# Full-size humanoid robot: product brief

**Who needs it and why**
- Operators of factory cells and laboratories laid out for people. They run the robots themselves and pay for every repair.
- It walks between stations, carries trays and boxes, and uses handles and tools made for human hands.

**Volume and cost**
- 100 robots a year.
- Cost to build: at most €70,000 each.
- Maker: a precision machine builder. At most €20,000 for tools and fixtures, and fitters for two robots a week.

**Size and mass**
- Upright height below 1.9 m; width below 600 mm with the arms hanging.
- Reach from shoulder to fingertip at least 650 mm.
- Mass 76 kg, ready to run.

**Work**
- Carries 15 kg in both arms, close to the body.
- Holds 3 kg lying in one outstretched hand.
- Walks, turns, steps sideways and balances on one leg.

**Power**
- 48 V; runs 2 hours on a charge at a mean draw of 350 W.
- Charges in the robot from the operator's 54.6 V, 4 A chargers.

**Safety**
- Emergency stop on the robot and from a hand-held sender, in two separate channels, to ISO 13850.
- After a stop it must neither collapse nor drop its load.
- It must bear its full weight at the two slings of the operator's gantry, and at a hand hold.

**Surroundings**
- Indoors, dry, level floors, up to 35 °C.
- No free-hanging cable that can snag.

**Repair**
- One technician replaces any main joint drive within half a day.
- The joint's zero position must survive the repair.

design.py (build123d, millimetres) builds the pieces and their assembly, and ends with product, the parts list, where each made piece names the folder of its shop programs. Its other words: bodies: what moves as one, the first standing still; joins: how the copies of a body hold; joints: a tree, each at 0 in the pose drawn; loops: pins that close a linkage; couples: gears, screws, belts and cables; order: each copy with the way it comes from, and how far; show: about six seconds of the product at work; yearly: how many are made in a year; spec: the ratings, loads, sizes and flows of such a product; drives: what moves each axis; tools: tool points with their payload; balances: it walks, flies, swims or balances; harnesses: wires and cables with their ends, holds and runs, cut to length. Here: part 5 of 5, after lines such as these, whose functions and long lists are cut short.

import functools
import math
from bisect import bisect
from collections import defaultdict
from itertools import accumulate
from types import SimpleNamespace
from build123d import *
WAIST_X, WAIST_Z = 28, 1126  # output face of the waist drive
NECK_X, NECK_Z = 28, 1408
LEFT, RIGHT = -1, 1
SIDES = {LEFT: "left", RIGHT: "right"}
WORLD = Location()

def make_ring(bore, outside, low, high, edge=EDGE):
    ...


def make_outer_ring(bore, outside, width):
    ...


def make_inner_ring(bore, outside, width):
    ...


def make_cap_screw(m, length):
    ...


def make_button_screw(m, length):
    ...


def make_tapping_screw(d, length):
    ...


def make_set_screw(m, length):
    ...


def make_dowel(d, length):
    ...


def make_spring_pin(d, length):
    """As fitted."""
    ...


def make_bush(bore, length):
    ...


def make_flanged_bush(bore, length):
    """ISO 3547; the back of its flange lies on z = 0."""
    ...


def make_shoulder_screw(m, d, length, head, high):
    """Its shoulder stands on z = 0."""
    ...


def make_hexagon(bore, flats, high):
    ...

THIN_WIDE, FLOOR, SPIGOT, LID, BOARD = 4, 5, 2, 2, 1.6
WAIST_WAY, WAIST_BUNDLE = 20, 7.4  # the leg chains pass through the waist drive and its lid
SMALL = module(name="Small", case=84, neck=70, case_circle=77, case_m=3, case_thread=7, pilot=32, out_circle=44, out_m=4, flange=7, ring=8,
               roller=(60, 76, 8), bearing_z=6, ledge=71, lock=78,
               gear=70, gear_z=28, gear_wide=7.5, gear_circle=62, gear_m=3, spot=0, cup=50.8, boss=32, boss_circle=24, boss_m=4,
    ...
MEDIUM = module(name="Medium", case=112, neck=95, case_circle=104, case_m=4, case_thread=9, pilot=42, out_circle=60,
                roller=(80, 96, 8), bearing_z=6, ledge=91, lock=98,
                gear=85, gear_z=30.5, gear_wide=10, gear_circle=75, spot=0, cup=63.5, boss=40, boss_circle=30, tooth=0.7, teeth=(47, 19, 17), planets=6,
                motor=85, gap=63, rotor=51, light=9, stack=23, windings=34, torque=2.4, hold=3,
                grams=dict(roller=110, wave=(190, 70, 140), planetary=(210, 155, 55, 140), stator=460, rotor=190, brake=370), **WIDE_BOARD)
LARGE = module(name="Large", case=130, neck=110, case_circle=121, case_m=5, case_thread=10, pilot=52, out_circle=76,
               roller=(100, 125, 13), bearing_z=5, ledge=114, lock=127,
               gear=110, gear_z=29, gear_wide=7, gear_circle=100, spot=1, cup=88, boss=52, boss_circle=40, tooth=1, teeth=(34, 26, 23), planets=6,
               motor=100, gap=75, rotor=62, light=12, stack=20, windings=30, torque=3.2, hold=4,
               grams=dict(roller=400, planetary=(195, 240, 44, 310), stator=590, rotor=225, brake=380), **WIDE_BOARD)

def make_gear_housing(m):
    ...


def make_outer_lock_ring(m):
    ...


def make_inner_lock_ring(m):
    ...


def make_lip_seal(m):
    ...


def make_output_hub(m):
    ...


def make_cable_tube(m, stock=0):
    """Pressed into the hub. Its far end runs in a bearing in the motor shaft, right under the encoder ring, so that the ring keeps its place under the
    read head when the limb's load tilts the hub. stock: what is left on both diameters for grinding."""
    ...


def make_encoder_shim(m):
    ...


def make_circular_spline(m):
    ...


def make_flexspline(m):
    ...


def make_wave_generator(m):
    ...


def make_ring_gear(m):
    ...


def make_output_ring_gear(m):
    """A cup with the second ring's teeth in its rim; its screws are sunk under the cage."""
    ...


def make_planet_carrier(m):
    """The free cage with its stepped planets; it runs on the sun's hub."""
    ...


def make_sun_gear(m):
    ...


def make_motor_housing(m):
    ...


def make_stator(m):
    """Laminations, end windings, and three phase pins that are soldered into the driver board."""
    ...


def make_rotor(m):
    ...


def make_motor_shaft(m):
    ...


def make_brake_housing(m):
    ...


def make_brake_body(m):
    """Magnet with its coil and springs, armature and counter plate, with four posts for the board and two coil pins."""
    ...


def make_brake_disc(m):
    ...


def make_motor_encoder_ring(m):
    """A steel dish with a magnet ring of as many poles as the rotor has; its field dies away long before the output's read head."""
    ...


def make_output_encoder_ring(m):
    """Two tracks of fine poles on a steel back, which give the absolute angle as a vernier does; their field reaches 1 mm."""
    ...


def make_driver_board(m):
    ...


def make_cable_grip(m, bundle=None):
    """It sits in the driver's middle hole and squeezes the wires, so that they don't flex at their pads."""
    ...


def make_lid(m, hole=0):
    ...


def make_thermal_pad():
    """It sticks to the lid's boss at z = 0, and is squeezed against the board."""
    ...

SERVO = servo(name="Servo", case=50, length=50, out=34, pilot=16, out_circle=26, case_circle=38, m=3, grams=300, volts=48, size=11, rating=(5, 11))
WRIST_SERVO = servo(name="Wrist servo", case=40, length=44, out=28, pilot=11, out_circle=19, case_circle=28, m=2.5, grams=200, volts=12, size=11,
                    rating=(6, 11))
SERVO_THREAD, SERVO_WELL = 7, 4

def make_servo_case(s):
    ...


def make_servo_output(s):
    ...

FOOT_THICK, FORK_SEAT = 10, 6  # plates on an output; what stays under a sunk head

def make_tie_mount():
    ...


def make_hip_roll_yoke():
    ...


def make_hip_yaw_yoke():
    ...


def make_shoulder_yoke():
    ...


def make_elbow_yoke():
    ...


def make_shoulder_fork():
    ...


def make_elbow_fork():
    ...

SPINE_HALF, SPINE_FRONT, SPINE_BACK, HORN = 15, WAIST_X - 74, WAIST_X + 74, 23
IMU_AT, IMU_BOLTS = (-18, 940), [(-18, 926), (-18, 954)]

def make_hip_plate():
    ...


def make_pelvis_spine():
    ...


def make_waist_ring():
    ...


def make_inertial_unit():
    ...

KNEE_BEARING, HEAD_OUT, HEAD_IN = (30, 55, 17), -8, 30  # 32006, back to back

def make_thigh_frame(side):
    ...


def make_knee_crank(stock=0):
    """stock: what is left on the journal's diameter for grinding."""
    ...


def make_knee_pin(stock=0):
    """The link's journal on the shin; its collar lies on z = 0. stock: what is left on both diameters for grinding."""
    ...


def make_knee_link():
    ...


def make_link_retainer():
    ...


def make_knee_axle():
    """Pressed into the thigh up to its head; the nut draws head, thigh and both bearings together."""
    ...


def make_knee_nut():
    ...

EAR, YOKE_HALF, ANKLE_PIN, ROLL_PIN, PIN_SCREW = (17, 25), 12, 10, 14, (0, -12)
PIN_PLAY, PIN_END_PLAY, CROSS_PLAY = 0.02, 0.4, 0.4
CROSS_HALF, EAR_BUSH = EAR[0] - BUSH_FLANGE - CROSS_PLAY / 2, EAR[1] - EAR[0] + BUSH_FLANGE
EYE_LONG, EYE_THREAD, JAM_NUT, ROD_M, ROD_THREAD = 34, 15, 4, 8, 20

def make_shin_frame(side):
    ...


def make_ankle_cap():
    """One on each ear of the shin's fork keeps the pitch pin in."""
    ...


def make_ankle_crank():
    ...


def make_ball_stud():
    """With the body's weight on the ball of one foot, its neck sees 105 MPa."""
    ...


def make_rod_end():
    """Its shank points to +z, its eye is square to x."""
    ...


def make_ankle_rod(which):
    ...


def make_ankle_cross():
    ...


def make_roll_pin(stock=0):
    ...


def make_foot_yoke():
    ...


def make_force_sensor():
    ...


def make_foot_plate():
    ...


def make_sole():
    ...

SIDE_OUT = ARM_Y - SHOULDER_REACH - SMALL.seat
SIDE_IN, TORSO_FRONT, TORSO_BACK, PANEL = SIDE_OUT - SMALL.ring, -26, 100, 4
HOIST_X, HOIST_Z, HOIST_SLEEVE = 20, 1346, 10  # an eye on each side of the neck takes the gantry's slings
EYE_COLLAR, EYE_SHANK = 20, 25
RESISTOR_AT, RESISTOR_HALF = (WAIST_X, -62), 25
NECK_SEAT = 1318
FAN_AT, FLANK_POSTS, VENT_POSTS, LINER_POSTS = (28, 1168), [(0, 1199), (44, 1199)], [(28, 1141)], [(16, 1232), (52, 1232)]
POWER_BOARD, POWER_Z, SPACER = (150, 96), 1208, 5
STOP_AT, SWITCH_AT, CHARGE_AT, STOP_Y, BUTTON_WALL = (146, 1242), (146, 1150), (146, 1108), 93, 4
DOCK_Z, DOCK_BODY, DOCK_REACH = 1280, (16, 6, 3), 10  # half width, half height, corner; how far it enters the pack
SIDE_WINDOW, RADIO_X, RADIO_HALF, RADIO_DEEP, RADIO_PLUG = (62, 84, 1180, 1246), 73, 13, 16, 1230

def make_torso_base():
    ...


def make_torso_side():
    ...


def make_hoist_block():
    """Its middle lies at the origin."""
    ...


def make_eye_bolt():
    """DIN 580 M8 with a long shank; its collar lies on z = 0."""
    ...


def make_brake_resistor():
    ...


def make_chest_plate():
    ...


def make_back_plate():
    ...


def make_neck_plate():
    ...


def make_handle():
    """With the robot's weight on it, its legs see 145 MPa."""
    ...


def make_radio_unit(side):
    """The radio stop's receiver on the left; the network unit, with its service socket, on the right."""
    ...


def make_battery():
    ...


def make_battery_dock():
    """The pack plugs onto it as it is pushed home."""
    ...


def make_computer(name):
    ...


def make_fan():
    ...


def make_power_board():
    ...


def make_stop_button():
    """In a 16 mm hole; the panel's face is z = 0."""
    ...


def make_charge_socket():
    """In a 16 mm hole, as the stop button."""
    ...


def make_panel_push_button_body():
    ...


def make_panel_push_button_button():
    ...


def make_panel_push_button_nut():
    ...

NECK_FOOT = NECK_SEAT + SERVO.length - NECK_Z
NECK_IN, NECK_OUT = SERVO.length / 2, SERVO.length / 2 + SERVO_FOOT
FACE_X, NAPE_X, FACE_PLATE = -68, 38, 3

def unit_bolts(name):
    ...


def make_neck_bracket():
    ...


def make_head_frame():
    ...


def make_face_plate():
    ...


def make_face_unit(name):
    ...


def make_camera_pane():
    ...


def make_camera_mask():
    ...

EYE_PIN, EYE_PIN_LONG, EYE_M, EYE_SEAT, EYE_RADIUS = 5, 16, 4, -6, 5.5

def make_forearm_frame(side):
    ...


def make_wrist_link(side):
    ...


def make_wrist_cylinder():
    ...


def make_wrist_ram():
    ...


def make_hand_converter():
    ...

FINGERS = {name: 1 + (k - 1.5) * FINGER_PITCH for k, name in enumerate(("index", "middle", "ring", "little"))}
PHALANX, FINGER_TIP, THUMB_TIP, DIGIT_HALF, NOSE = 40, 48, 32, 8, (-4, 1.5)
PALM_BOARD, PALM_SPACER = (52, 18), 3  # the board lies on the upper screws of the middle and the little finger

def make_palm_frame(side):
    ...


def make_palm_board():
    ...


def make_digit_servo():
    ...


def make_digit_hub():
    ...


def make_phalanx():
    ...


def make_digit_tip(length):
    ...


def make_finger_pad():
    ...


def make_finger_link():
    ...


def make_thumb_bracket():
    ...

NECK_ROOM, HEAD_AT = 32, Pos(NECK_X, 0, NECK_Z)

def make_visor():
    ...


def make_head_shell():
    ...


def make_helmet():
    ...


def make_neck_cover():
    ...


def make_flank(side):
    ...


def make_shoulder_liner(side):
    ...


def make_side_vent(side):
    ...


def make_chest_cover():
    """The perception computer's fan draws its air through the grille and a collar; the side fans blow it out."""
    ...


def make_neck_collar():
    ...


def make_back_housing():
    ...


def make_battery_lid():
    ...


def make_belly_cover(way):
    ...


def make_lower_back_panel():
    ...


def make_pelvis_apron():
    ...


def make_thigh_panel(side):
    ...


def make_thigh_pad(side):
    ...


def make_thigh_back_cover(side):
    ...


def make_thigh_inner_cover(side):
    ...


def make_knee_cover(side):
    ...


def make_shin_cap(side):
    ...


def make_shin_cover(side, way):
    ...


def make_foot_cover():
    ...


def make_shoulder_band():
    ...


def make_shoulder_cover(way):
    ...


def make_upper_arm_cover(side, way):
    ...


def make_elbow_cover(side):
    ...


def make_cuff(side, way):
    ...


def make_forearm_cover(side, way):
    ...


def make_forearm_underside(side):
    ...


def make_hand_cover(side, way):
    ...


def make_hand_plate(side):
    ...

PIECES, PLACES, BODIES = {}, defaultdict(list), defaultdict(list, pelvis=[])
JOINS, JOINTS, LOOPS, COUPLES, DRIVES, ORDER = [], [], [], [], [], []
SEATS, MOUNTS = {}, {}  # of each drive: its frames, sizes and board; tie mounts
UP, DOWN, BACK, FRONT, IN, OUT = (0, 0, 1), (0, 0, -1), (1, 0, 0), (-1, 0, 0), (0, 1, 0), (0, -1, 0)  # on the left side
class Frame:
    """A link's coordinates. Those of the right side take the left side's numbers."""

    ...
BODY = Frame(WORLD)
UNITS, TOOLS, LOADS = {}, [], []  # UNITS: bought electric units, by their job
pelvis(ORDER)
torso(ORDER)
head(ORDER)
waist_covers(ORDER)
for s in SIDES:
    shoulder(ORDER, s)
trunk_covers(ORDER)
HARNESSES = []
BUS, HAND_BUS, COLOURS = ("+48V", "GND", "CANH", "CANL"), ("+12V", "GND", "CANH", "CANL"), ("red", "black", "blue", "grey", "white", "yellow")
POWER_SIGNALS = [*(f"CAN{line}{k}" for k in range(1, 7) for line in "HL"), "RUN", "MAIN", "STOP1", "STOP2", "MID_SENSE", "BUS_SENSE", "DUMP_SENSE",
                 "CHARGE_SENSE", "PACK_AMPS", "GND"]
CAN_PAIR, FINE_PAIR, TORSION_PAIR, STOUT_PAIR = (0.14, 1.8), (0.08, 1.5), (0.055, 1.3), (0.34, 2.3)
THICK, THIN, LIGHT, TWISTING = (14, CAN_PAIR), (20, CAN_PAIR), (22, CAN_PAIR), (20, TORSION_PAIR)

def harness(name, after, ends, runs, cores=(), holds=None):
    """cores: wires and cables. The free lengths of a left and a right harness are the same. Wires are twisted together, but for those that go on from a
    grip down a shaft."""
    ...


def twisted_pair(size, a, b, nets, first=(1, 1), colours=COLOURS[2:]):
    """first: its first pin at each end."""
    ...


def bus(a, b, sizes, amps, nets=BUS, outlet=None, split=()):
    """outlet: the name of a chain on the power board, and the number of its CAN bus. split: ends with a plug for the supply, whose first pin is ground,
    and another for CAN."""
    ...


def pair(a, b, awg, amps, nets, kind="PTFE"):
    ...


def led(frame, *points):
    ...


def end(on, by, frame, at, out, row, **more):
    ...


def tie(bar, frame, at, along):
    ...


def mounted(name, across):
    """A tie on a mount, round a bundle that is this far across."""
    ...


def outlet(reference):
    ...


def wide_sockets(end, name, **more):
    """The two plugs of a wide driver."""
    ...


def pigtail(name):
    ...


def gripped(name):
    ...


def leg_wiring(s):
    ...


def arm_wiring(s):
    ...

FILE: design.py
def trunk_wiring():
    waist, neck = SEATS["waist"], Frame(HEAD_AT)
    plugs = {"left": ("J2", -17), "left CAN": ("J18", -30), "right": ("J3", 37), "right CAN": ("J19", 24), "middle": ("J4", 14), "middle CAN": ("J20", 3)}
    ends = {**{name: outlet(reference) for name, (reference, _) in plugs.items()}, **wide_sockets("left hip", "left hip roll"),
            **wide_sockets("right hip", "right hip roll"), **wide_sockets("waist", "waist"), "next": pigtail("waist"),
            "sensor": end(UNITS["imu"], "Nano-Fit 1x4", BODY, (IMU_AT[0] + 11, -SPINE_HALF - 7, IMU_AT[1]), BACK, UP, fitted_in_place=True)}
    runs = [[name, *led(BODY, (54, y, 1167), (36, y / 2 + 12, 1173)), "top"] for name, (_, y) in plugs.items()]
    runs += [["top", *led(BODY, (WAIST_X - 2, 65, 1160), (WAIST_X, 57, 1145)), "tie",
              *led(BODY, (WAIST_X, 12, 1141), *[(WAIST_X, 0, z) for z in (1122, 1075)]), "grip", "foot"],
             ["next", *led(waist.at, (0, -9, MEDIUM.lid_z - 5), (0, -6, MEDIUM.end)), "foot"]]
    for s, side in SIDES.items():
        hip = SEATS[f"{side} hip roll"].at
        runs += [["foot", *led(Frame(WORLD, s), (24, -14, 985)), *led(hip, (MEDIUM.neck / 2 + 16, y, MEDIUM.board_z + 4)), f"{side} hip{suffix}"]
                 for suffix, y in (("", -3.5), (" CAN", 9))]
    runs += [["foot", *led(BODY, (14, -12, 989), (-8, -38, 997), (-14, -47, 1009)), "waist"],
             ["foot", *led(BODY, (12, -8, 987), (-13, -27, 993), (-21, -36, 1008)), "waist CAN"],
             ["foot", *led(BODY, (32, -14, 983), (26, -21, 966), (12, -22, 945)), "sensor"]]
    chains = (("left", "left hip", THICK, 10, ("LEFT_LEG", 1)), ("right", "right hip", THICK, 10, ("RIGHT_LEG", 2)),
              ("middle", "waist", (18, CAN_PAIR), 2, ("WAIST", 5)))
    wires = [core for a, b, sizes, amps, chain in chains for core in bus(a, b, sizes, amps, outlet=chain, split=(a, b))] + bus("next", "sensor", LIGHT, 0.1)
    harness("waist", waist.grip, ends, runs, wires,
            {"top": {"at": (WAIST_X - 2, 52, 1174), "along": IN}, "tie": mounted("waist", WAIST_BUNDLE), "grip": {**gripped("waist"), "along": DOWN},
             "foot": {"at": (WAIST_X, 0, 997), "along": DOWN}})

    dock, lugs = UNITS["dock"], TORSO_BACK - 8
    harness("battery", dock, {"pack": end(dock, "solder", BODY, (lugs, -5, DOCK_Z), FRONT, OUT, pitch=8), "in": outlet("J1")},
            [["pack", *led(BODY, (62, -4, 1282), (38, -2, 1276), (34, 0, 1258), (48, 0, 1249)), "in"]],
            [["GND", "pack.1", "in.1", "AWG10 silicone black", 33], ["PACK", "pack.2", "in.2", "AWG10 silicone red", 33]])
    ends = {"socket": end(UNITS["charge"], "solder", BODY, (CHARGE_AT[0] - 8, STOP_Y - 15, CHARGE_AT[1]), FRONT, UP, pitch=5), "in": outlet("J15"),
            "pack": end(dock, "solder", BODY, (lugs, 6, DOCK_Z), FRONT, UP)}
    runs = [["in", *led(BODY, (62, 66, 1186), (62, 68, 1160), (88, 72, 1140), (102, 76, 1116), (120, 78, 1108)), "socket"],
            ["in", *led(BODY, (60, 58, 1198), (52, 46, 1232), (58, 26, 1270), (74, 9, 1280)), "pack"]]
    harness("charger", "@back plate", ends, runs, [["GND", "socket.1", "in.1", "AWG18 PTFE black", 4], ["CHARGER", "socket.2", "in.2", "AWG18 PTFE red", 4],
                                                   ["PACK_CHARGE", "in.3", "pack.1", "AWG18 PTFE orange", 4]])
    (x, y), level = RESISTOR_AT, WAIST_Z + FOOT_THICK + 8
    wires = [*pair("out", "lead", 18, 1, ("BRAKE_FEED", "DUMP")),
             *([net, f"out.{k + 1}", f"lead.{k}", "AWG22 PTFE white", 0.3] for k, net in enumerate(("FREE", "ARMED"), 3))]
    harness("resistor", "@back plate", {"out": outlet("J14"), "lead": end(UNITS["resistor"], "lead", BODY, (x + RESISTOR_HALF, y, level), BACK, IN, pitch=3)},
            [["out", *led(BODY, (64, -50, 1168), (63, -57, 1159), (67, y, 1148)), "lead"]], wires)
    ends = {"pack": end(dock, "solder", BODY, (lugs, 12, DOCK_Z), FRONT, UP, pitch=3),
            "button": end(UNITS["switch"], "solder", BODY, (SWITCH_AT[0] - 1.1, STOP_Y - 21, SWITCH_AT[1]), FRONT, UP, pitch=5)}
    harness("power button", "@back plate", ends,
            [["pack", *led(BODY, (80, 19, 1279), (82, 50, 1272), (88, 78, 1260), (92, 88, 1230)), "tie",
              *led(BODY, (92, 85, 1172), (102, 77, 1153), (122, 73, 1150)), "button"]],
            pair("pack", "button", 24, 0.01, ("ON", "ON_RETURN")), {"tie": mounted("button", 2.2)})
    eye, brain, front, rear = UNITS["Perception computer"], UNITS["Motion computer"], TORSO_FRONT - PANEL - 12, TORSO_FRONT + 7
    harness("perception supply", "@back plate",
            {"out": outlet("J8"), "in": end(eye, "Micro-Fit 1x2", BODY, (front, 55, 1200), IN, UP, after="@chest plate")},
            [["out", *led(BODY, (58, 16, 1221), (42, 58, 1212), (32, 86, 1212)), "tie", *led(BODY, (-8, 85, 1207), (-28, 81, 1202), (-40, 76, 1200)),
              "in"]], pair("out", "in", 20, 1.3, ("PERCEPTION", "GND")), {"tie": mounted("torso", 2.7)})
    harness("motion supply", "@back plate",
            {"out": outlet("J9"), "in": end(brain, "Micro-Fit 1x2", BODY, (rear, 42, 1225), IN, UP)},
            [["out", *led(BODY, (55, 29, 1232), (30, 30, 1206), (8, 52, 1205), (-8, 66, 1222)), "in"]], pair("out", "in", 20, 0.5, ("MOTION", "GND")))
    pairs = [twisted_pair(CAN_PAIR, "out", "in", POWER_SIGNALS[k : k + 2], (k + 1, k + 1)) for k in range(0, 12, 2)]
    harness("CAN", "@back plate", {"out": outlet("J10"), "in": end(brain, "JST PHD 2x11", BODY, (rear, -42, 1208), OUT, UP, after="@chest plate")},
            [["out", *led(BODY, (58, -67, 1208), (15, -70, 1208), (-12, -64, 1208)), "in"]],
            pairs + [[net, f"out.{k + 1}", f"in.{k + 1}", "AWG26 PTFE white", 0.05] for k, net in enumerate(POWER_SIGNALS) if "CAN" not in net])
    ethernet = [twisted_pair(FINE_PAIR, "a", "b", ("TX+>RX+", "TX->RX-"), (1, 3), ("orange", "white")),
                twisted_pair(FINE_PAIR, "a", "b", ("RX+>TX+", "RX->TX-"), (3, 1), ("green", "yellow"))]
    harness("Ethernet", brain, {"a": end(brain, "JST GH 4", BODY, (rear, -42, 1240), OUT, UP),
                                "b": end(eye, "JST GH 4", BODY, (front, -55, 1240), OUT, UP)},
            [["a", *led(BODY, (-18, -58, 1240), (-28, -71, 1240), (-39, -68, 1240)), "b"]], ethernet)
    ends = {"a": end(UNITS["Network unit"], "JST GH 6", BODY, (RADIO_X, SIDE_OUT, RADIO_PLUG), OUT, UP),
            "b": end(eye, "JST GH 6", BODY, (front, 55, 1240), IN, UP, after="@chest plate")}
    harness("network", "@right torso side", ends, [["a", *led(BODY, (69, 86, RADIO_PLUG), (50, 81, 1232), (0, 80, 1238), (-28, 77, 1240), (-40, 70, 1240)), "b"]],
            ethernet + [[net, f"a.{k}", f"b.{k}", f"AWG26 PTFE {COLOURS[k - 5]}", 0.6] for k, net in ((5, "+5V"), (6, "GND"))])
    harness("radio stop", "@back plate", {"out": outlet("J16"), "in": end(UNITS["Radio stop"], "JST XH 6", BODY, (RADIO_X, -SIDE_OUT, RADIO_PLUG), IN, UP)},
            [["out", *led(BODY, (68, -64, 1231), (64, -76, 1230), (71, -88, RADIO_PLUG)), "in"]],
            pair("out", "in", 24, 0.2, ("+12V", "GND", "LOOP1", "COIL1", "LOOP2", "COIL2")))
    for s, side in SIDES.items():
        at = Frame(WORLD, s)
        harness(f"{side} fan", "@back plate",
                {"out": outlet("J11" if s == LEFT else "J12"),
                 "fan": end(UNITS[f"{side} fan"], "lead", at, (FAN_AT[0] + 20, 6 - SIDE_IN, FAN_AT[1] + 9), BACK, UP, pitch=1)},
                [["out", *led(at, (70, -69, 1180), (63, -84, 1178)), "fan"]], pair("out", "fan", 26, 0.1, ("+12V", "GND")))
    harness("stop", "@back plate",
            {"out": outlet("J13"), "button": end(UNITS["stop"], "solder", BODY, (STOP_AT[0] - 8, STOP_Y - 18, STOP_AT[1]), FRONT, UP, pitch=2.5)},
            [["out", *led(BODY, (73, 66, 1226), (78, 78, 1239), (100, 81, 1242), (122, 77, 1242)), "button"]],
            pair("out", "button", 22, 0.2, ("ARMED", "LOOP1", "ARMED", "LOOP2")))

    (yaw, yaw_output), (pitch, _) = UNITS["neck yaw"], UNITS["neck pitch"]
    harness("neck yaw", "@neck plate", {"out": outlet("J7"), "in": end(yaw, "Nano-Fit 1x4", BODY, (NECK_X, 0, NECK_SEAT), DOWN, IN)},
            [["out", *led(BODY, (56, -28, 1250), (30, -22, 1272), (NECK_X - 2, -4, 1296)), "in"]],
            bus("out", "in", (22, STOUT_PAIR), 1, outlet=("NECK", 6)))
    harness("neck pitch", "Neck bracket-1", {"out": end(yaw_output, "Nano-Fit 1x4", neck, (0, 0, NECK_FOOT - SERVO_WELL), UP, IN),
                                             "in": end(pitch, "Nano-Fit 1x4", neck, (-SERVO.case / 2, -8, 0), FRONT, IN, after=pitch)},
            [["out", *led(neck, (-4, 0, -31), (-18, -2, -27), (-33, -6, -15), (-35, -8, -4)), "in"]], bus("out", "in", (24, CAN_PAIR), 0.5))
    ends = {"port 1": end(eye, "USB-C", BODY, (front, 8, 1280), UP, IN), "port 2": end(eye, "USB-C", BODY, (front, 24, 1280), UP, IN),
            **{name: end(UNITS[unit], "USB-C", neck, (FACE_X - FACE_PLATE, 0, unit_bolts(unit)[0][1]), BACK, IN) for name,
               unit in (("camera", "Depth camera"), ("display", "Face display"))}}
    holds = {"torso": mounted("neck", 5), "neck": tie("Neck bracket-1", neck, (0, NECK_OUT + 2.7, -29.5), UP),
             "head": tie("Head frame-1", neck, (24, 2.7 - NECK_IN, 85), (0.2, 0, 1)),
             "fork": {"at": neck.point((22, -19, 110)), "along": (-0.4, 0.2, 1)}}
    runs = [[name, *led(BODY, (front + 1, y, 1313), (-29, 0.5 * y + 6, 1326)), "torso"] for name, y in (("port 1", 8), ("port 2", 24))]
    runs += [["torso", *led(BODY, (14, 36, 1327), (28, 42, 1345), (28, 36, 1364)), "neck",
              *led(neck, (0, 37, 0), (0, 32, 30), (8, 5, 48), (19, -17, 66)), "head", "fork"]]
    runs += [["fork", *led(neck, (8, -11, 131), (-18, -2, 137)), "camera"], ["fork", *led(neck, (8, -11, 122), (-10, -5, 109), (-26, -1, 96)),
        "display"]]
    cables = [{"kind": "USB robot cable", "d": 3, "from": a, "to": b, "amps": 0.7} for a, b in (("port 1", "camera"), ("port 2", "display"))]
    harness("head", "@head", ends, runs, cables, holds)


trunk_wiring()
for s in SIDES:
    leg_wiring(s)
    arm_wiring(s)


def both(joint, value):
    return {f"{side} {joint}": value for side in SIDES.values()}


def grip(side, curl):
    return {**{f"{side} {finger} finger": curl for finger in FINGERS}, f"{side} thumb": curl / 5, f"{side} thumb swing": curl / 2}


def stance(side, lift):
    """Folds a leg, with its sole level."""
    return {f"{side} hip pitch": lift, f"{side} knee": 2 * lift, f"{side} ankle pitch": lift}


REACH = {**both("shoulder pitch", 45), **both("shoulder roll", 12), **both("arm twist", -20), **both("elbow", 15), **both("forearm twist", 20),
         **both("wrist pitch", -15), "neck pitch": -18}
CARRY = {**both("shoulder pitch", 12), **both("elbow", 65), **both("wrist roll", -15), "waist": 50, "neck yaw": 30, "neck pitch": 0}
STRIDE = {**stance("left", 18), "left hip roll": 14, "left hip yaw": -12, "left ankle roll": -12}
SHOW = [{"move": REACH, "seconds": 1.2}, {"move": {**grip("left", 50), **grip("right", 50)}, "seconds": 0.6}, {"move": CARRY, "seconds": 1.2},
        {"move": {**grip("left", 0), **grip("right", 0)}, "seconds": 0.5}, {"move": {**STRIDE, "waist": 0, "neck yaw": 0}, "seconds": 1},
        {"move": {**dict.fromkeys(STRIDE, 0), **stance("right", 18)}, "seconds": 0.7},
        {"move": dict.fromkeys([*REACH, *CARRY, *stance("right", 0)], 0), "seconds": 1}]


def copies(shape, piece):
    """The piece at each of its places; the copies share one solid."""
    solids = Compound(shape.solids())
    return [Compound(solids.wrapped.Moved(at.wrapped)) for at in PLACES[piece]]


if __name__ == "__main__":
    assembly = Compound(children=[
        *copies(make_hip_plate(), "Hip plate"),  # Hip plate
        *copies(make_pelvis_spine(), "Pelvis spine"),  # Pelvis spine
        *copies(make_inertial_unit(), "Inertial unit"),  # Inertial unit
        *copies(make_output_hub(MEDIUM), "Medium output hub"),  # Medium output hub
        *copies(make_outer_ring(*MEDIUM.roller), "Medium crossed roller bearing outer ring"),  # Medium crossed roller bearing outer ring
        *copies(make_inner_ring(*MEDIUM.roller), "Medium crossed roller bearing inner ring"),  # Medium crossed roller bearing inner ring
        *copies(make_inner_lock_ring(MEDIUM), "Medium inner lock ring"),  # Medium inner lock ring
        *copies(make_gear_housing(MEDIUM), "Medium gear housing"),  # Medium gear housing
        *copies(make_outer_lock_ring(MEDIUM), "Medium outer lock ring"),  # Medium outer lock ring
        *copies(make_lip_seal(MEDIUM), "Medium lip seal"),  # Medium lip seal
        *copies(make_cable_tube(MEDIUM), "Medium cable tube"),  # Medium cable tube
        *copies(make_dowel(6, 10), "Pin 6x10"),  # Pin 6x10
        *copies(make_dowel(3, 10), "Pin 3x10"),  # Pin 3x10
        *copies(make_planet_carrier(MEDIUM), "Medium planet carrier"),  # Medium planet carrier
        *copies(make_ring_gear(MEDIUM), "Medium ring gear"),  # Medium ring gear
        *copies(make_output_ring_gear(MEDIUM), "Medium output ring gear"),  # Medium output ring gear
        *copies(make_motor_housing(MEDIUM), "Medium motor housing"),  # Medium motor housing
        *copies(make_outer_ring(MEDIUM.shaft, MEDIUM.thin, THIN_WIDE), "Medium shaft bearing outer ring"),  # Medium shaft bearing outer ring
        *copies(make_inner_ring(MEDIUM.shaft, MEDIUM.thin, THIN_WIDE), "Medium shaft bearing inner ring"),  # Medium shaft bearing inner ring
        *copies(make_motor_shaft(MEDIUM), "Medium motor shaft"),  # Medium motor shaft
        *copies(make_rotor(MEDIUM), "Medium rotor"),  # Medium rotor
        *copies(make_stator(MEDIUM), "Medium stator"),  # Medium stator
        *copies(make_sun_gear(MEDIUM), "Medium sun gear"),  # Medium sun gear
        *copies(make_brake_housing(MEDIUM), "Medium brake housing"),  # Medium brake housing
        *copies(make_brake_body(MEDIUM), "Medium brake body"),  # Medium brake body
        *copies(make_brake_disc(MEDIUM), "Medium brake disc"),  # Medium brake disc
        *copies(make_motor_encoder_ring(MEDIUM), "Medium motor encoder ring"),  # Medium motor encoder ring
        *copies(make_output_encoder_ring(MEDIUM), "Medium output encoder ring"),  # Medium output encoder ring
        *copies(make_outer_ring(*LARGE.steady, THIN_WIDE), "Large tube bearing outer ring"),  # Large tube bearing outer ring
        *copies(make_inner_ring(*LARGE.steady, THIN_WIDE), "Large tube bearing inner ring"),  # Large tube bearing inner ring
        *copies(make_encoder_shim(LARGE), "Large encoder shim"),  # Large encoder shim
        *copies(make_thermal_pad(), "Thermal pad"),  # Thermal pad
        *copies(make_driver_board(LARGE), "Large driver board"),  # Large driver board
        *copies(make_cable_grip(LARGE), "Large cable grip"),  # Large cable grip
        *copies(make_hip_roll_yoke(), "Hip roll yoke"),  # Hip roll yoke
        *copies(make_tie_mount(), "Tie mount"),  # Tie mount
        *copies(make_lid(MEDIUM), "Medium lid"),  # Medium lid
        *copies(make_hip_yaw_yoke(), "Hip yaw yoke"),  # Hip yaw yoke
        *copies(make_output_hub(LARGE), "Large output hub"),  # Large output hub
        *copies(make_outer_ring(*LARGE.roller), "Large crossed roller bearing outer ring"),  # Large crossed roller bearing outer ring
        *copies(make_inner_ring(*LARGE.roller), "Large crossed roller bearing inner ring"),  # Large crossed roller bearing inner ring
        *copies(make_inner_lock_ring(LARGE), "Large inner lock ring"),  # Large inner lock ring
        *copies(make_gear_housing(LARGE), "Large gear housing"),  # Large gear housing
        *copies(make_outer_lock_ring(LARGE), "Large outer lock ring"),  # Large outer lock ring
        *copies(make_lip_seal(LARGE), "Large lip seal"),  # Large lip seal
        *copies(make_cable_tube(LARGE), "Large cable tube"),  # Large cable tube
        *copies(make_planet_carrier(LARGE), "Large planet carrier"),  # Large planet carrier
        *copies(make_ring_gear(LARGE), "Large ring gear"),  # Large ring gear
        *copies(make_output_ring_gear(LARGE), "Large output ring gear"),  # Large output ring gear
        *copies(make_motor_housing(LARGE), "Large motor housing"),  # Large motor housing
        *copies(make_outer_ring(LARGE.shaft, LARGE.thin, THIN_WIDE), "Large shaft bearing outer ring"),  # Large shaft bearing outer ring
        *copies(make_inner_ring(LARGE.shaft, LARGE.thin, THIN_WIDE), "Large shaft bearing inner ring"),  # Large shaft bearing inner ring
        *copies(make_motor_shaft(LARGE), "Large motor shaft"),  # Large motor shaft
        *copies(make_rotor(LARGE), "Large rotor"),  # Large rotor
        *copies(make_stator(LARGE), "Large stator"),  # Large stator
        *copies(make_sun_gear(LARGE), "Large sun gear"),  # Large sun gear
        *copies(make_brake_housing(LARGE), "Large brake housing"),  # Large brake housing
        *copies(make_brake_body(LARGE), "Large brake body"),  # Large brake body
        *copies(make_brake_disc(LARGE), "Large brake disc"),  # Large brake disc
        *copies(make_motor_encoder_ring(LARGE), "Large motor encoder ring"),  # Large motor encoder ring
        *copies(make_output_encoder_ring(LARGE), "Large output encoder ring"),  # Large output encoder ring
        *copies(make_lid(LARGE), "Large lid"),  # Large lid
        *copies(make_thigh_frame(LEFT), "Left thigh frame"),  # Left thigh frame
        *copies(make_knee_crank(), "Knee crank"),  # Knee crank
        *copies(make_shin_frame(LEFT), "Left shin frame"),  # Left shin frame
        *copies(make_outer_ring(*KNEE_BEARING), "Knee bearing outer ring"),  # Knee bearing outer ring
        *copies(make_inner_ring(*KNEE_BEARING), "Knee bearing inner ring"),  # Knee bearing inner ring
        *copies(make_output_hub(SMALL), "Small output hub"),  # Small output hub
        *copies(make_outer_ring(*SMALL.roller), "Small crossed roller bearing outer ring"),  # Small crossed roller bearing outer ring
        *copies(make_inner_ring(*SMALL.roller), "Small crossed roller bearing inner ring"),  # Small crossed roller bearing inner ring
        *copies(make_inner_lock_ring(SMALL), "Small inner lock ring"),  # Small inner lock ring
        *copies(make_gear_housing(SMALL), "Small gear housing"),  # Small gear housing
        *copies(make_outer_lock_ring(SMALL), "Small outer lock ring"),  # Small outer lock ring
        *copies(make_lip_seal(SMALL), "Small lip seal"),  # Small lip seal
        *copies(make_cable_tube(SMALL), "Small cable tube"),  # Small cable tube
        *copies(make_dowel(5, 10), "Pin 5x10"),  # Pin 5x10
        *copies(make_planet_carrier(SMALL), "Small planet carrier"),  # Small planet carrier
        *copies(make_ring_gear(SMALL), "Small ring gear"),  # Small ring gear
        *copies(make_output_ring_gear(SMALL), "Small output ring gear"),  # Small output ring gear
        *copies(make_motor_housing(SMALL), "Small motor housing"),  # Small motor housing
        *copies(make_outer_ring(SMALL.shaft, SMALL.thin, THIN_WIDE), "Small shaft bearing outer ring"),  # Small shaft bearing outer ring
        *copies(make_inner_ring(SMALL.shaft, SMALL.thin, THIN_WIDE), "Small shaft bearing inner ring"),  # Small shaft bearing inner ring
        *copies(make_motor_shaft(SMALL), "Small motor shaft"),  # Small motor shaft
        *copies(make_rotor(SMALL), "Small rotor"),  # Small rotor
        *copies(make_stator(SMALL), "Small stator"),  # Small stator
        *copies(make_sun_gear(SMALL), "Small sun gear"),  # Small sun gear
        *copies(make_brake_housing(SMALL), "Small brake housing"),  # Small brake housing
        *copies(make_brake_body(SMALL), "Small brake body"),  # Small brake body
        *copies(make_brake_disc(SMALL), "Small brake disc"),  # Small brake disc
        *copies(make_motor_encoder_ring(SMALL), "Small motor encoder ring"),  # Small motor encoder ring
        *copies(make_output_encoder_ring(SMALL), "Small output encoder ring"),  # Small output encoder ring
        *copies(make_outer_ring(*SMALL.steady, THIN_WIDE), "Small tube bearing outer ring"),  # Small tube bearing outer ring
        *copies(make_inner_ring(*SMALL.steady, THIN_WIDE), "Small tube bearing inner ring"),  # Small tube bearing inner ring
        *copies(make_encoder_shim(SMALL), "Small encoder shim"),  # Small encoder shim
        *copies(make_driver_board(SMALL), "Small driver board"),  # Small driver board
        *copies(make_lid(SMALL), "Small lid"),  # Small lid
        *copies(make_knee_axle(), "Knee axle"),  # Knee axle
        *copies(make_knee_pin(), "Knee pin"),  # Knee pin
        *copies(make_knee_nut(), "Knee lock nut"),  # Knee lock nut
        *copies(make_knee_link(), "Knee link"),  # Knee link
        *copies(make_bush(16, 8), "Bush 16x8"),  # Bush 16x8
        *copies(make_link_retainer(), "Link retainer"),  # Link retainer
        *copies(make_foot_plate(), "Foot plate"),  # Foot plate

        *copies(make_force_sensor(), "Force sensor"),  # Force sensor
        *copies(make_foot_yoke(), "Foot yoke"),  # Foot yoke
        *copies(make_bush(10, 8), "Bush 10x8"),  # Bush 10x8
        *copies(make_ankle_cross(), "Ankle cross"),  # Ankle cross
        *copies(make_flanged_bush(ANKLE_PIN, EAR_BUSH), "Flanged bush 10x9"),  # Flanged bush 10x9
        *copies(make_flanged_bush(ROLL_PIN, EAR_BUSH), "Flanged bush 14x9"),  # Flanged bush 14x9
        *copies(make_roll_pin(), "Ankle roll pin"),  # Ankle roll pin
        *copies(make_dowel(ANKLE_PIN - PIN_PLAY, 2 * EAR[1] - PIN_END_PLAY), "Ankle pitch pin"),  # Ankle pitch pin
        *copies(make_foot_cover(), "Foot cover"),  # Foot cover
        *copies(make_sole(), "Sole"),  # Sole
        *copies(make_ankle_cap(), "Ankle cap"),  # Ankle cap
        *copies(make_shin_cap(LEFT), "Left shin cap"),  # Left shin cap
        *copies(make_knee_cover(LEFT), "Left knee cover"),  # Left knee cover
        *copies(make_thigh_back_cover(LEFT), "Left thigh back cover"),  # Left thigh back cover
        *copies(make_thigh_panel(LEFT), "Left thigh panel"),  # Left thigh panel
        *copies(make_thigh_pad(LEFT), "Left thigh pad"),  # Left thigh pad
        *copies(make_thigh_inner_cover(LEFT), "Left thigh inner cover"),  # Left thigh inner cover
        *copies(make_shin_cover(LEFT, -1), "Left outer shin cover"),  # Left outer shin cover
        *copies(make_shin_cover(LEFT, 1), "Left inner shin cover"),  # Left inner shin cover
        *copies(make_ankle_crank(), "Ankle crank"),  # Ankle crank
        *copies(make_ankle_rod("upper"), "Upper ankle rod"),  # Upper ankle rod
        *copies(make_hexagon(ROD_M, 13, JAM_NUT), "Jam nut"),  # Jam nut
        *copies(make_rod_end(), "Rod end"),  # Rod end
        *copies(make_ball_stud(), "Ball stud"),  # Ball stud
        *copies(make_ankle_rod("lower"), "Lower ankle rod"),  # Lower ankle rod
        *copies(make_thigh_frame(RIGHT), "Right thigh frame"),  # Right thigh frame
        *copies(make_shin_frame(RIGHT), "Right shin frame"),  # Right shin frame
        *copies(make_shin_cap(RIGHT), "Right shin cap"),  # Right shin cap
        *copies(make_knee_cover(RIGHT), "Right knee cover"),  # Right knee cover
        *copies(make_thigh_back_cover(RIGHT), "Right thigh back cover"),  # Right thigh back cover
        *copies(make_thigh_panel(RIGHT), "Right thigh panel"),  # Right thigh panel
        *copies(make_thigh_pad(RIGHT), "Right thigh pad"),  # Right thigh pad
        *copies(make_thigh_inner_cover(RIGHT), "Right thigh inner cover"),  # Right thigh inner cover
        *copies(make_shin_cover(RIGHT, -1), "Right outer shin cover"),  # Right outer shin cover
        *copies(make_shin_cover(RIGHT, 1), "Right inner shin cover"),  # Right inner shin cover
        *copies(make_waist_ring(), "Waist ring"),  # Waist ring
        *copies(make_flexspline(MEDIUM), "Medium flexspline"),  # Medium flexspline
        *copies(make_circular_spline(MEDIUM), "Medium circular spline"),  # Medium circular spline
        *copies(make_wave_generator(MEDIUM), "Medium wave generator"),  # Medium wave generator
        *copies(make_lid(MEDIUM, WAIST_WAY), "Waist lid"),  # Waist lid
        *copies(make_cable_grip(MEDIUM, WAIST_BUNDLE), "Waist cable grip"),  # Waist cable grip
        *copies(make_torso_base(), "Torso base"),  # Torso base
        *copies(make_brake_resistor(), "Brake resistor"),  # Brake resistor
        *copies(make_torso_side(), "Torso side"),  # Torso side
        *copies(make_hoist_block(), "Hoist block"),  # Hoist block
        *copies(make_ring(8.4, EYE_COLLAR, 0, HOIST_SLEEVE), "Eye sleeve"),  # Eye sleeve
        *copies(make_eye_bolt(), "Eye bolt"),  # Eye bolt
        *copies(make_fan(), "Fan"),  # Fan
        *copies(make_flexspline(SMALL), "Small flexspline"),  # Small flexspline
        *copies(make_circular_spline(SMALL), "Small circular spline"),  # Small circular spline
        *copies(make_wave_generator(SMALL), "Small wave generator"),  # Small wave generator
        *copies(make_cable_grip(SMALL), "Small cable grip"),  # Small cable grip
        *copies(make_back_plate(), "Back plate"),  # Back plate
        *copies(make_ring(3.2, 6, 0, SPACER, 0), "Board spacer"),  # Board spacer
        *copies(make_power_board(), "Power board"),  # Power board
        *copies(make_battery_dock(), "Battery dock"),  # Battery dock
        *copies(make_neck_plate(), "Neck plate"),  # Neck plate
        *copies(make_handle(), "Handle"),  # Handle
        *copies(make_radio_unit(LEFT), "Radio stop"),  # Radio stop
        *copies(make_radio_unit(RIGHT), "Network unit"),  # Network unit
        *copies(make_servo_case(SERVO), "Servo case"),  # Servo case
        *copies(make_servo_output(SERVO), "Servo output"),  # Servo output
        *copies(make_battery(), "Battery"),  # Battery
        *copies(make_chest_plate(), "Chest plate"),  # Chest plate
        *copies(make_computer("Perception computer"), "Perception computer"),  # Perception computer
        *copies(make_computer("Motion computer"), "Motion computer"),  # Motion computer
        *copies(make_neck_bracket(), "Neck bracket"),  # Neck bracket
        *copies(make_neck_collar(), "Neck collar"),  # Neck collar
        *copies(make_neck_cover(), "Neck cover"),  # Neck cover
        *copies(make_head_frame(), "Head frame"),  # Head frame
        *copies(make_face_plate(), "Face plate"),  # Face plate
        *copies(make_face_unit("Depth camera"), "Depth camera"),  # Depth camera
        *copies(make_face_unit("Face display"), "Face display"),  # Face display
        *copies(make_belly_cover(-1), "Front belly cover"),  # Front belly cover
        *copies(make_belly_cover(1), "Rear belly cover"),  # Rear belly cover
        *copies(make_lower_back_panel(), "Lower back panel"),  # Lower back panel
        *copies(make_pelvis_apron(), "Pelvis apron"),  # Pelvis apron
        *copies(make_flank(LEFT), "Left flank"),  # Left flank
        *copies(make_side_vent(LEFT), "Left side vent"),  # Left side vent
        *copies(make_shoulder_liner(LEFT), "Left shoulder liner"),  # Left shoulder liner
        *copies(make_flank(RIGHT), "Right flank"),  # Right flank
        *copies(make_side_vent(RIGHT), "Right side vent"),  # Right side vent
        *copies(make_shoulder_liner(RIGHT), "Right shoulder liner"),  # Right shoulder liner
        *copies(make_shoulder_yoke(), "Shoulder yoke"),  # Shoulder yoke
        *copies(make_shoulder_band(), "Shoulder band"),  # Shoulder band
        *copies(make_shoulder_fork(), "Shoulder fork"),  # Shoulder fork
        *copies(make_elbow_yoke(), "Elbow yoke"),  # Elbow yoke
        *copies(make_elbow_cover(LEFT), "Left elbow cover"),  # Left elbow cover
        *copies(make_elbow_fork(), "Elbow fork"),  # Elbow fork
        *copies(make_forearm_frame(LEFT), "Left forearm frame"),  # Left forearm frame
        *copies(make_hand_converter(), "Hand converter"),  # Hand converter
        *copies(make_palm_frame(LEFT), "Left palm frame"),  # Left palm frame
        *copies(make_digit_servo(), "Digit servo"),  # Digit servo
        *copies(make_digit_hub(), "Digit servo hub"),  # Digit servo hub
        *copies(make_finger_link(), "Finger link"),  # Finger link
        *copies(make_phalanx(), "Phalanx"),  # Phalanx
        *copies(make_spring_pin(2, 16), "Spring pin 2x16"),  # Spring pin 2x16
        *copies(make_digit_tip(FINGER_TIP), "Finger tip"),  # Finger tip
        *copies(make_finger_pad(), "Finger pad"),  # Finger pad
        *copies(make_ring(2.2, 4, 0, PALM_SPACER, 0), "Palm board spacer"),  # Palm board spacer
        *copies(make_palm_board(), "Palm board"),  # Palm board
        *copies(make_dowel(2, 16), "Knurled pin 2x16"),  # Knurled pin 2x16
        *copies(make_dowel(1.5, 8), "Knurled pin 1.5x8"),  # Knurled pin 1.5x8
        *copies(make_servo_case(WRIST_SERVO), "Wrist servo case"),  # Wrist servo case
        *copies(make_servo_output(WRIST_SERVO), "Wrist servo output"),  # Wrist servo output
        *copies(make_wrist_link(LEFT), "Left wrist link"),  # Left wrist link
        *copies(make_thumb_bracket(), "Thumb bracket"),  # Thumb bracket
        *copies(make_digit_tip(THUMB_TIP), "Thumb tip"),  # Thumb tip
        *copies(make_wrist_cylinder(), "Wrist cylinder"),  # Wrist cylinder
        *copies(make_wrist_ram(), "Wrist ram"),  # Wrist ram
        *copies(make_upper_arm_cover(LEFT, -1), "Left outer upper arm cover"),  # Left outer upper arm cover
        *copies(make_upper_arm_cover(LEFT, 1), "Left inner upper arm cover"),  # Left inner upper arm cover
        *copies(make_cuff(LEFT, 1), "Left inner cuff"),  # Left inner cuff
        *copies(make_cuff(LEFT, -1), "Left outer cuff"),  # Left outer cuff
        *copies(make_forearm_underside(LEFT), "Left forearm underside"),  # Left forearm underside
        *copies(make_forearm_cover(LEFT, -1), "Left outer forearm cover"),  # Left outer forearm cover
        *copies(make_forearm_cover(LEFT, 1), "Left inner forearm cover"),  # Left inner forearm cover
        *copies(make_hand_cover(LEFT, -1), "Left hand back"),  # Left hand back
        *copies(make_hand_plate(LEFT), "Left hand plate"),  # Left hand plate
        *copies(make_hand_cover(LEFT, 1), "Left palm cover"),  # Left palm cover
        *copies(make_shoulder_cover(1), "Rear shoulder cover"),  # Rear shoulder cover
        *copies(make_shoulder_cover(-1), "Front shoulder cover"),  # Front shoulder cover
        *copies(make_elbow_cover(RIGHT), "Right elbow cover"),  # Right elbow cover
        *copies(make_forearm_frame(RIGHT), "Right forearm frame"),  # Right forearm frame
        *copies(make_palm_frame(RIGHT), "Right palm frame"),  # Right palm frame
        *copies(make_wrist_link(RIGHT), "Right wrist link"),  # Right wrist link
        *copies(make_upper_arm_cover(RIGHT, -1), "Right outer upper arm cover"),  # Right outer upper arm cover
        *copies(make_upper_arm_cover(RIGHT, 1), "Right inner upper arm cover"),  # Right inner upper arm cover
        *copies(make_cuff(RIGHT, 1), "Right inner cuff"),  # Right inner cuff
        *copies(make_cuff(RIGHT, -1), "Right outer cuff"),  # Right outer cuff
        *copies(make_forearm_underside(RIGHT), "Right forearm underside"),  # Right forearm underside
        *copies(make_forearm_cover(RIGHT, -1), "Right outer forearm cover"),  # Right outer forearm cover
        *copies(make_forearm_cover(RIGHT, 1), "Right inner forearm cover"),  # Right inner forearm cover
        *copies(make_hand_cover(RIGHT, -1), "Right hand back"),  # Right hand back
        *copies(make_hand_plate(RIGHT), "Right hand plate"),  # Right hand plate
        *copies(make_hand_cover(RIGHT, 1), "Right palm cover"),  # Right palm cover
        *copies(make_head_shell(), "Head shell"),  # Head shell
        *copies(make_visor(), "Visor"),  # Visor
        *copies(make_camera_pane(), "Camera pane"),  # Camera pane
        *copies(make_camera_mask(), "Camera mask"),  # Camera mask
        *copies(make_helmet(), "Helmet"),  # Helmet
        *copies(make_chest_cover(), "Chest cover"),  # Chest cover
        *copies(make_back_housing(), "Back housing"),  # Back housing
        *copies(make_stop_button(), "Stop button"),  # Stop button
        *copies(make_hexagon(15.8, 19, 3), "Stop button nut"),  # Stop button nut
        *copies(make_charge_socket(), "Charge socket"),  # Charge socket
        *copies(make_hexagon(15.8, 19, 3), "Charge socket nut"),  # Charge socket nut
        *copies(make_panel_push_button_body(), "Power button"),  # Power button
        *copies(make_panel_push_button_button(), "Power button cap"),  # Power button cap
        *copies(make_panel_push_button_nut(), "Power button nut"),  # Power button nut
        *copies(make_battery_lid(), "Battery lid"),  # Battery lid
        *copies(make_button_screw(3, 10), "Button screw M3x10"),  # Button screw M3x10
        *copies(make_button_screw(5, 12), "Button screw M5x12"),  # Button screw M5x12
        *copies(make_cap_screw(2, 20), "Cap screw M2x20"),  # Cap screw M2x20
        *copies(make_cap_screw(2, 25), "Cap screw M2x25"),  # Cap screw M2x25
        *copies(make_cap_screw(2.5, 6), "Cap screw M2.5x6"),  # Cap screw M2.5x6
        *copies(make_cap_screw(2.5, 10), "Cap screw M2.5x10"),  # Cap screw M2.5x10
        *copies(make_cap_screw(2.5, 12), "Cap screw M2.5x12"),  # Cap screw M2.5x12
        *copies(make_cap_screw(2.5, 20), "Cap screw M2.5x20"),  # Cap screw M2.5x20
        *copies(make_cap_screw(2.5, 25), "Cap screw M2.5x25"),  # Cap screw M2.5x25
        *copies(make_cap_screw(2.5, 35), "Cap screw M2.5x35"),  # Cap screw M2.5x35
        *copies(make_cap_screw(2.5, 40), "Cap screw M2.5x40"),  # Cap screw M2.5x40
        *copies(make_cap_screw(3, 6), "Cap screw M3x6"),  # Cap screw M3x6
        *copies(make_cap_screw(3, 8), "Cap screw M3x8"),  # Cap screw M3x8
        *copies(make_cap_screw(3, 10), "Cap screw M3x10"),  # Cap screw M3x10
        *copies(make_cap_screw(3, 12), "Cap screw M3x12"),  # Cap screw M3x12
        *copies(make_cap_screw(3, 14), "Cap screw M3x14"),  # Cap screw M3x14
        *copies(make_cap_screw(3, 16), "Cap screw M3x16"),  # Cap screw M3x16
        *copies(make_cap_screw(3, 22), "Cap screw M3x22"),  # Cap screw M3x22
        *copies(make_cap_screw(4, 8), "Cap screw M4x8"),  # Cap screw M4x8
        *copies(make_cap_screw(4, 12), "Cap screw M4x12"),  # Cap screw M4x12
        *copies(make_cap_screw(4, 16), "Cap screw M4x16"),  # Cap screw M4x16
        *copies(make_cap_screw(4, 30), "Cap screw M4x30"),  # Cap screw M4x30
        *copies(make_cap_screw(5, 10), "Cap screw M5x10"),  # Cap screw M5x10
        *copies(make_cap_screw(5, 12), "Cap screw M5x12"),  # Cap screw M5x12
        *copies(make_cap_screw(5, 16), "Cap screw M5x16"),  # Cap screw M5x16
        *copies(make_cap_screw(5, 18), "Cap screw M5x18"),  # Cap screw M5x18
        *copies(make_cap_screw(5, 20), "Cap screw M5x20"),  # Cap screw M5x20
        *copies(make_cap_screw(5, 25), "Cap screw M5x25"),  # Cap screw M5x25
        *copies(make_cap_screw(5, 30), "Cap screw M5x30"),  # Cap screw M5x30
        *copies(make_cap_screw(5, 35), "Cap screw M5x35"),  # Cap screw M5x35
        *copies(make_cap_screw(5, 40), "Cap screw M5x40"),  # Cap screw M5x40
        *copies(make_set_screw(4, 5), "Set screw M4x5"),  # Set screw M4x5
        *copies(make_shoulder_screw(EYE_M, EYE_PIN, EYE_PIN_LONG, 9, 4), "Shoulder screw 5x16"),  # Shoulder screw 5x16
        *copies(make_tapping_screw(2.2, 22), "Tapping screw 2.2x22"),  # Tapping screw 2.2x22
        *copies(make_tapping_screw(2.9, 9.5), "Tapping screw 2.9x9.5"),  # Tapping screw 2.9x9.5
        *copies(make_tapping_screw(2.9, 13), "Tapping screw 2.9x13"),  # Tapping screw 2.9x13
        *copies(make_tapping_screw(2.9, 19), "Tapping screw 2.9x19"),  # Tapping screw 2.9x19
        *copies(make_tapping_screw(2.9, 25), "Tapping screw 2.9x25"),  # Tapping screw 2.9x25
        *copies(make_tapping_screw(2.9, 32), "Tapping screw 2.9x32"),  # Tapping screw 2.9x32
        *copies(make_tapping_screw(2.9, 38), "Tapping screw 2.9x38"),  # Tapping screw 2.9x38
    ])

product = {
    "name": "Full-size humanoid robot",
    "yearly": 100,
    "pieces": PIECES,
    "bodies": BODIES,
    "joins": JOINS,
    "joints": JOINTS,
    "loops": LOOPS,
    "couples": COUPLES,
    "drives": DRIVES,
    "tools": TOOLS,
    "balances": True,
    "harnesses": HARNESSES,
    "order": ORDER,
    "show": SHOW,
    "spec": {"grams": 76000, "volts": 48, "watts": 350, "run_hours": 2, "loads": LOADS},
}
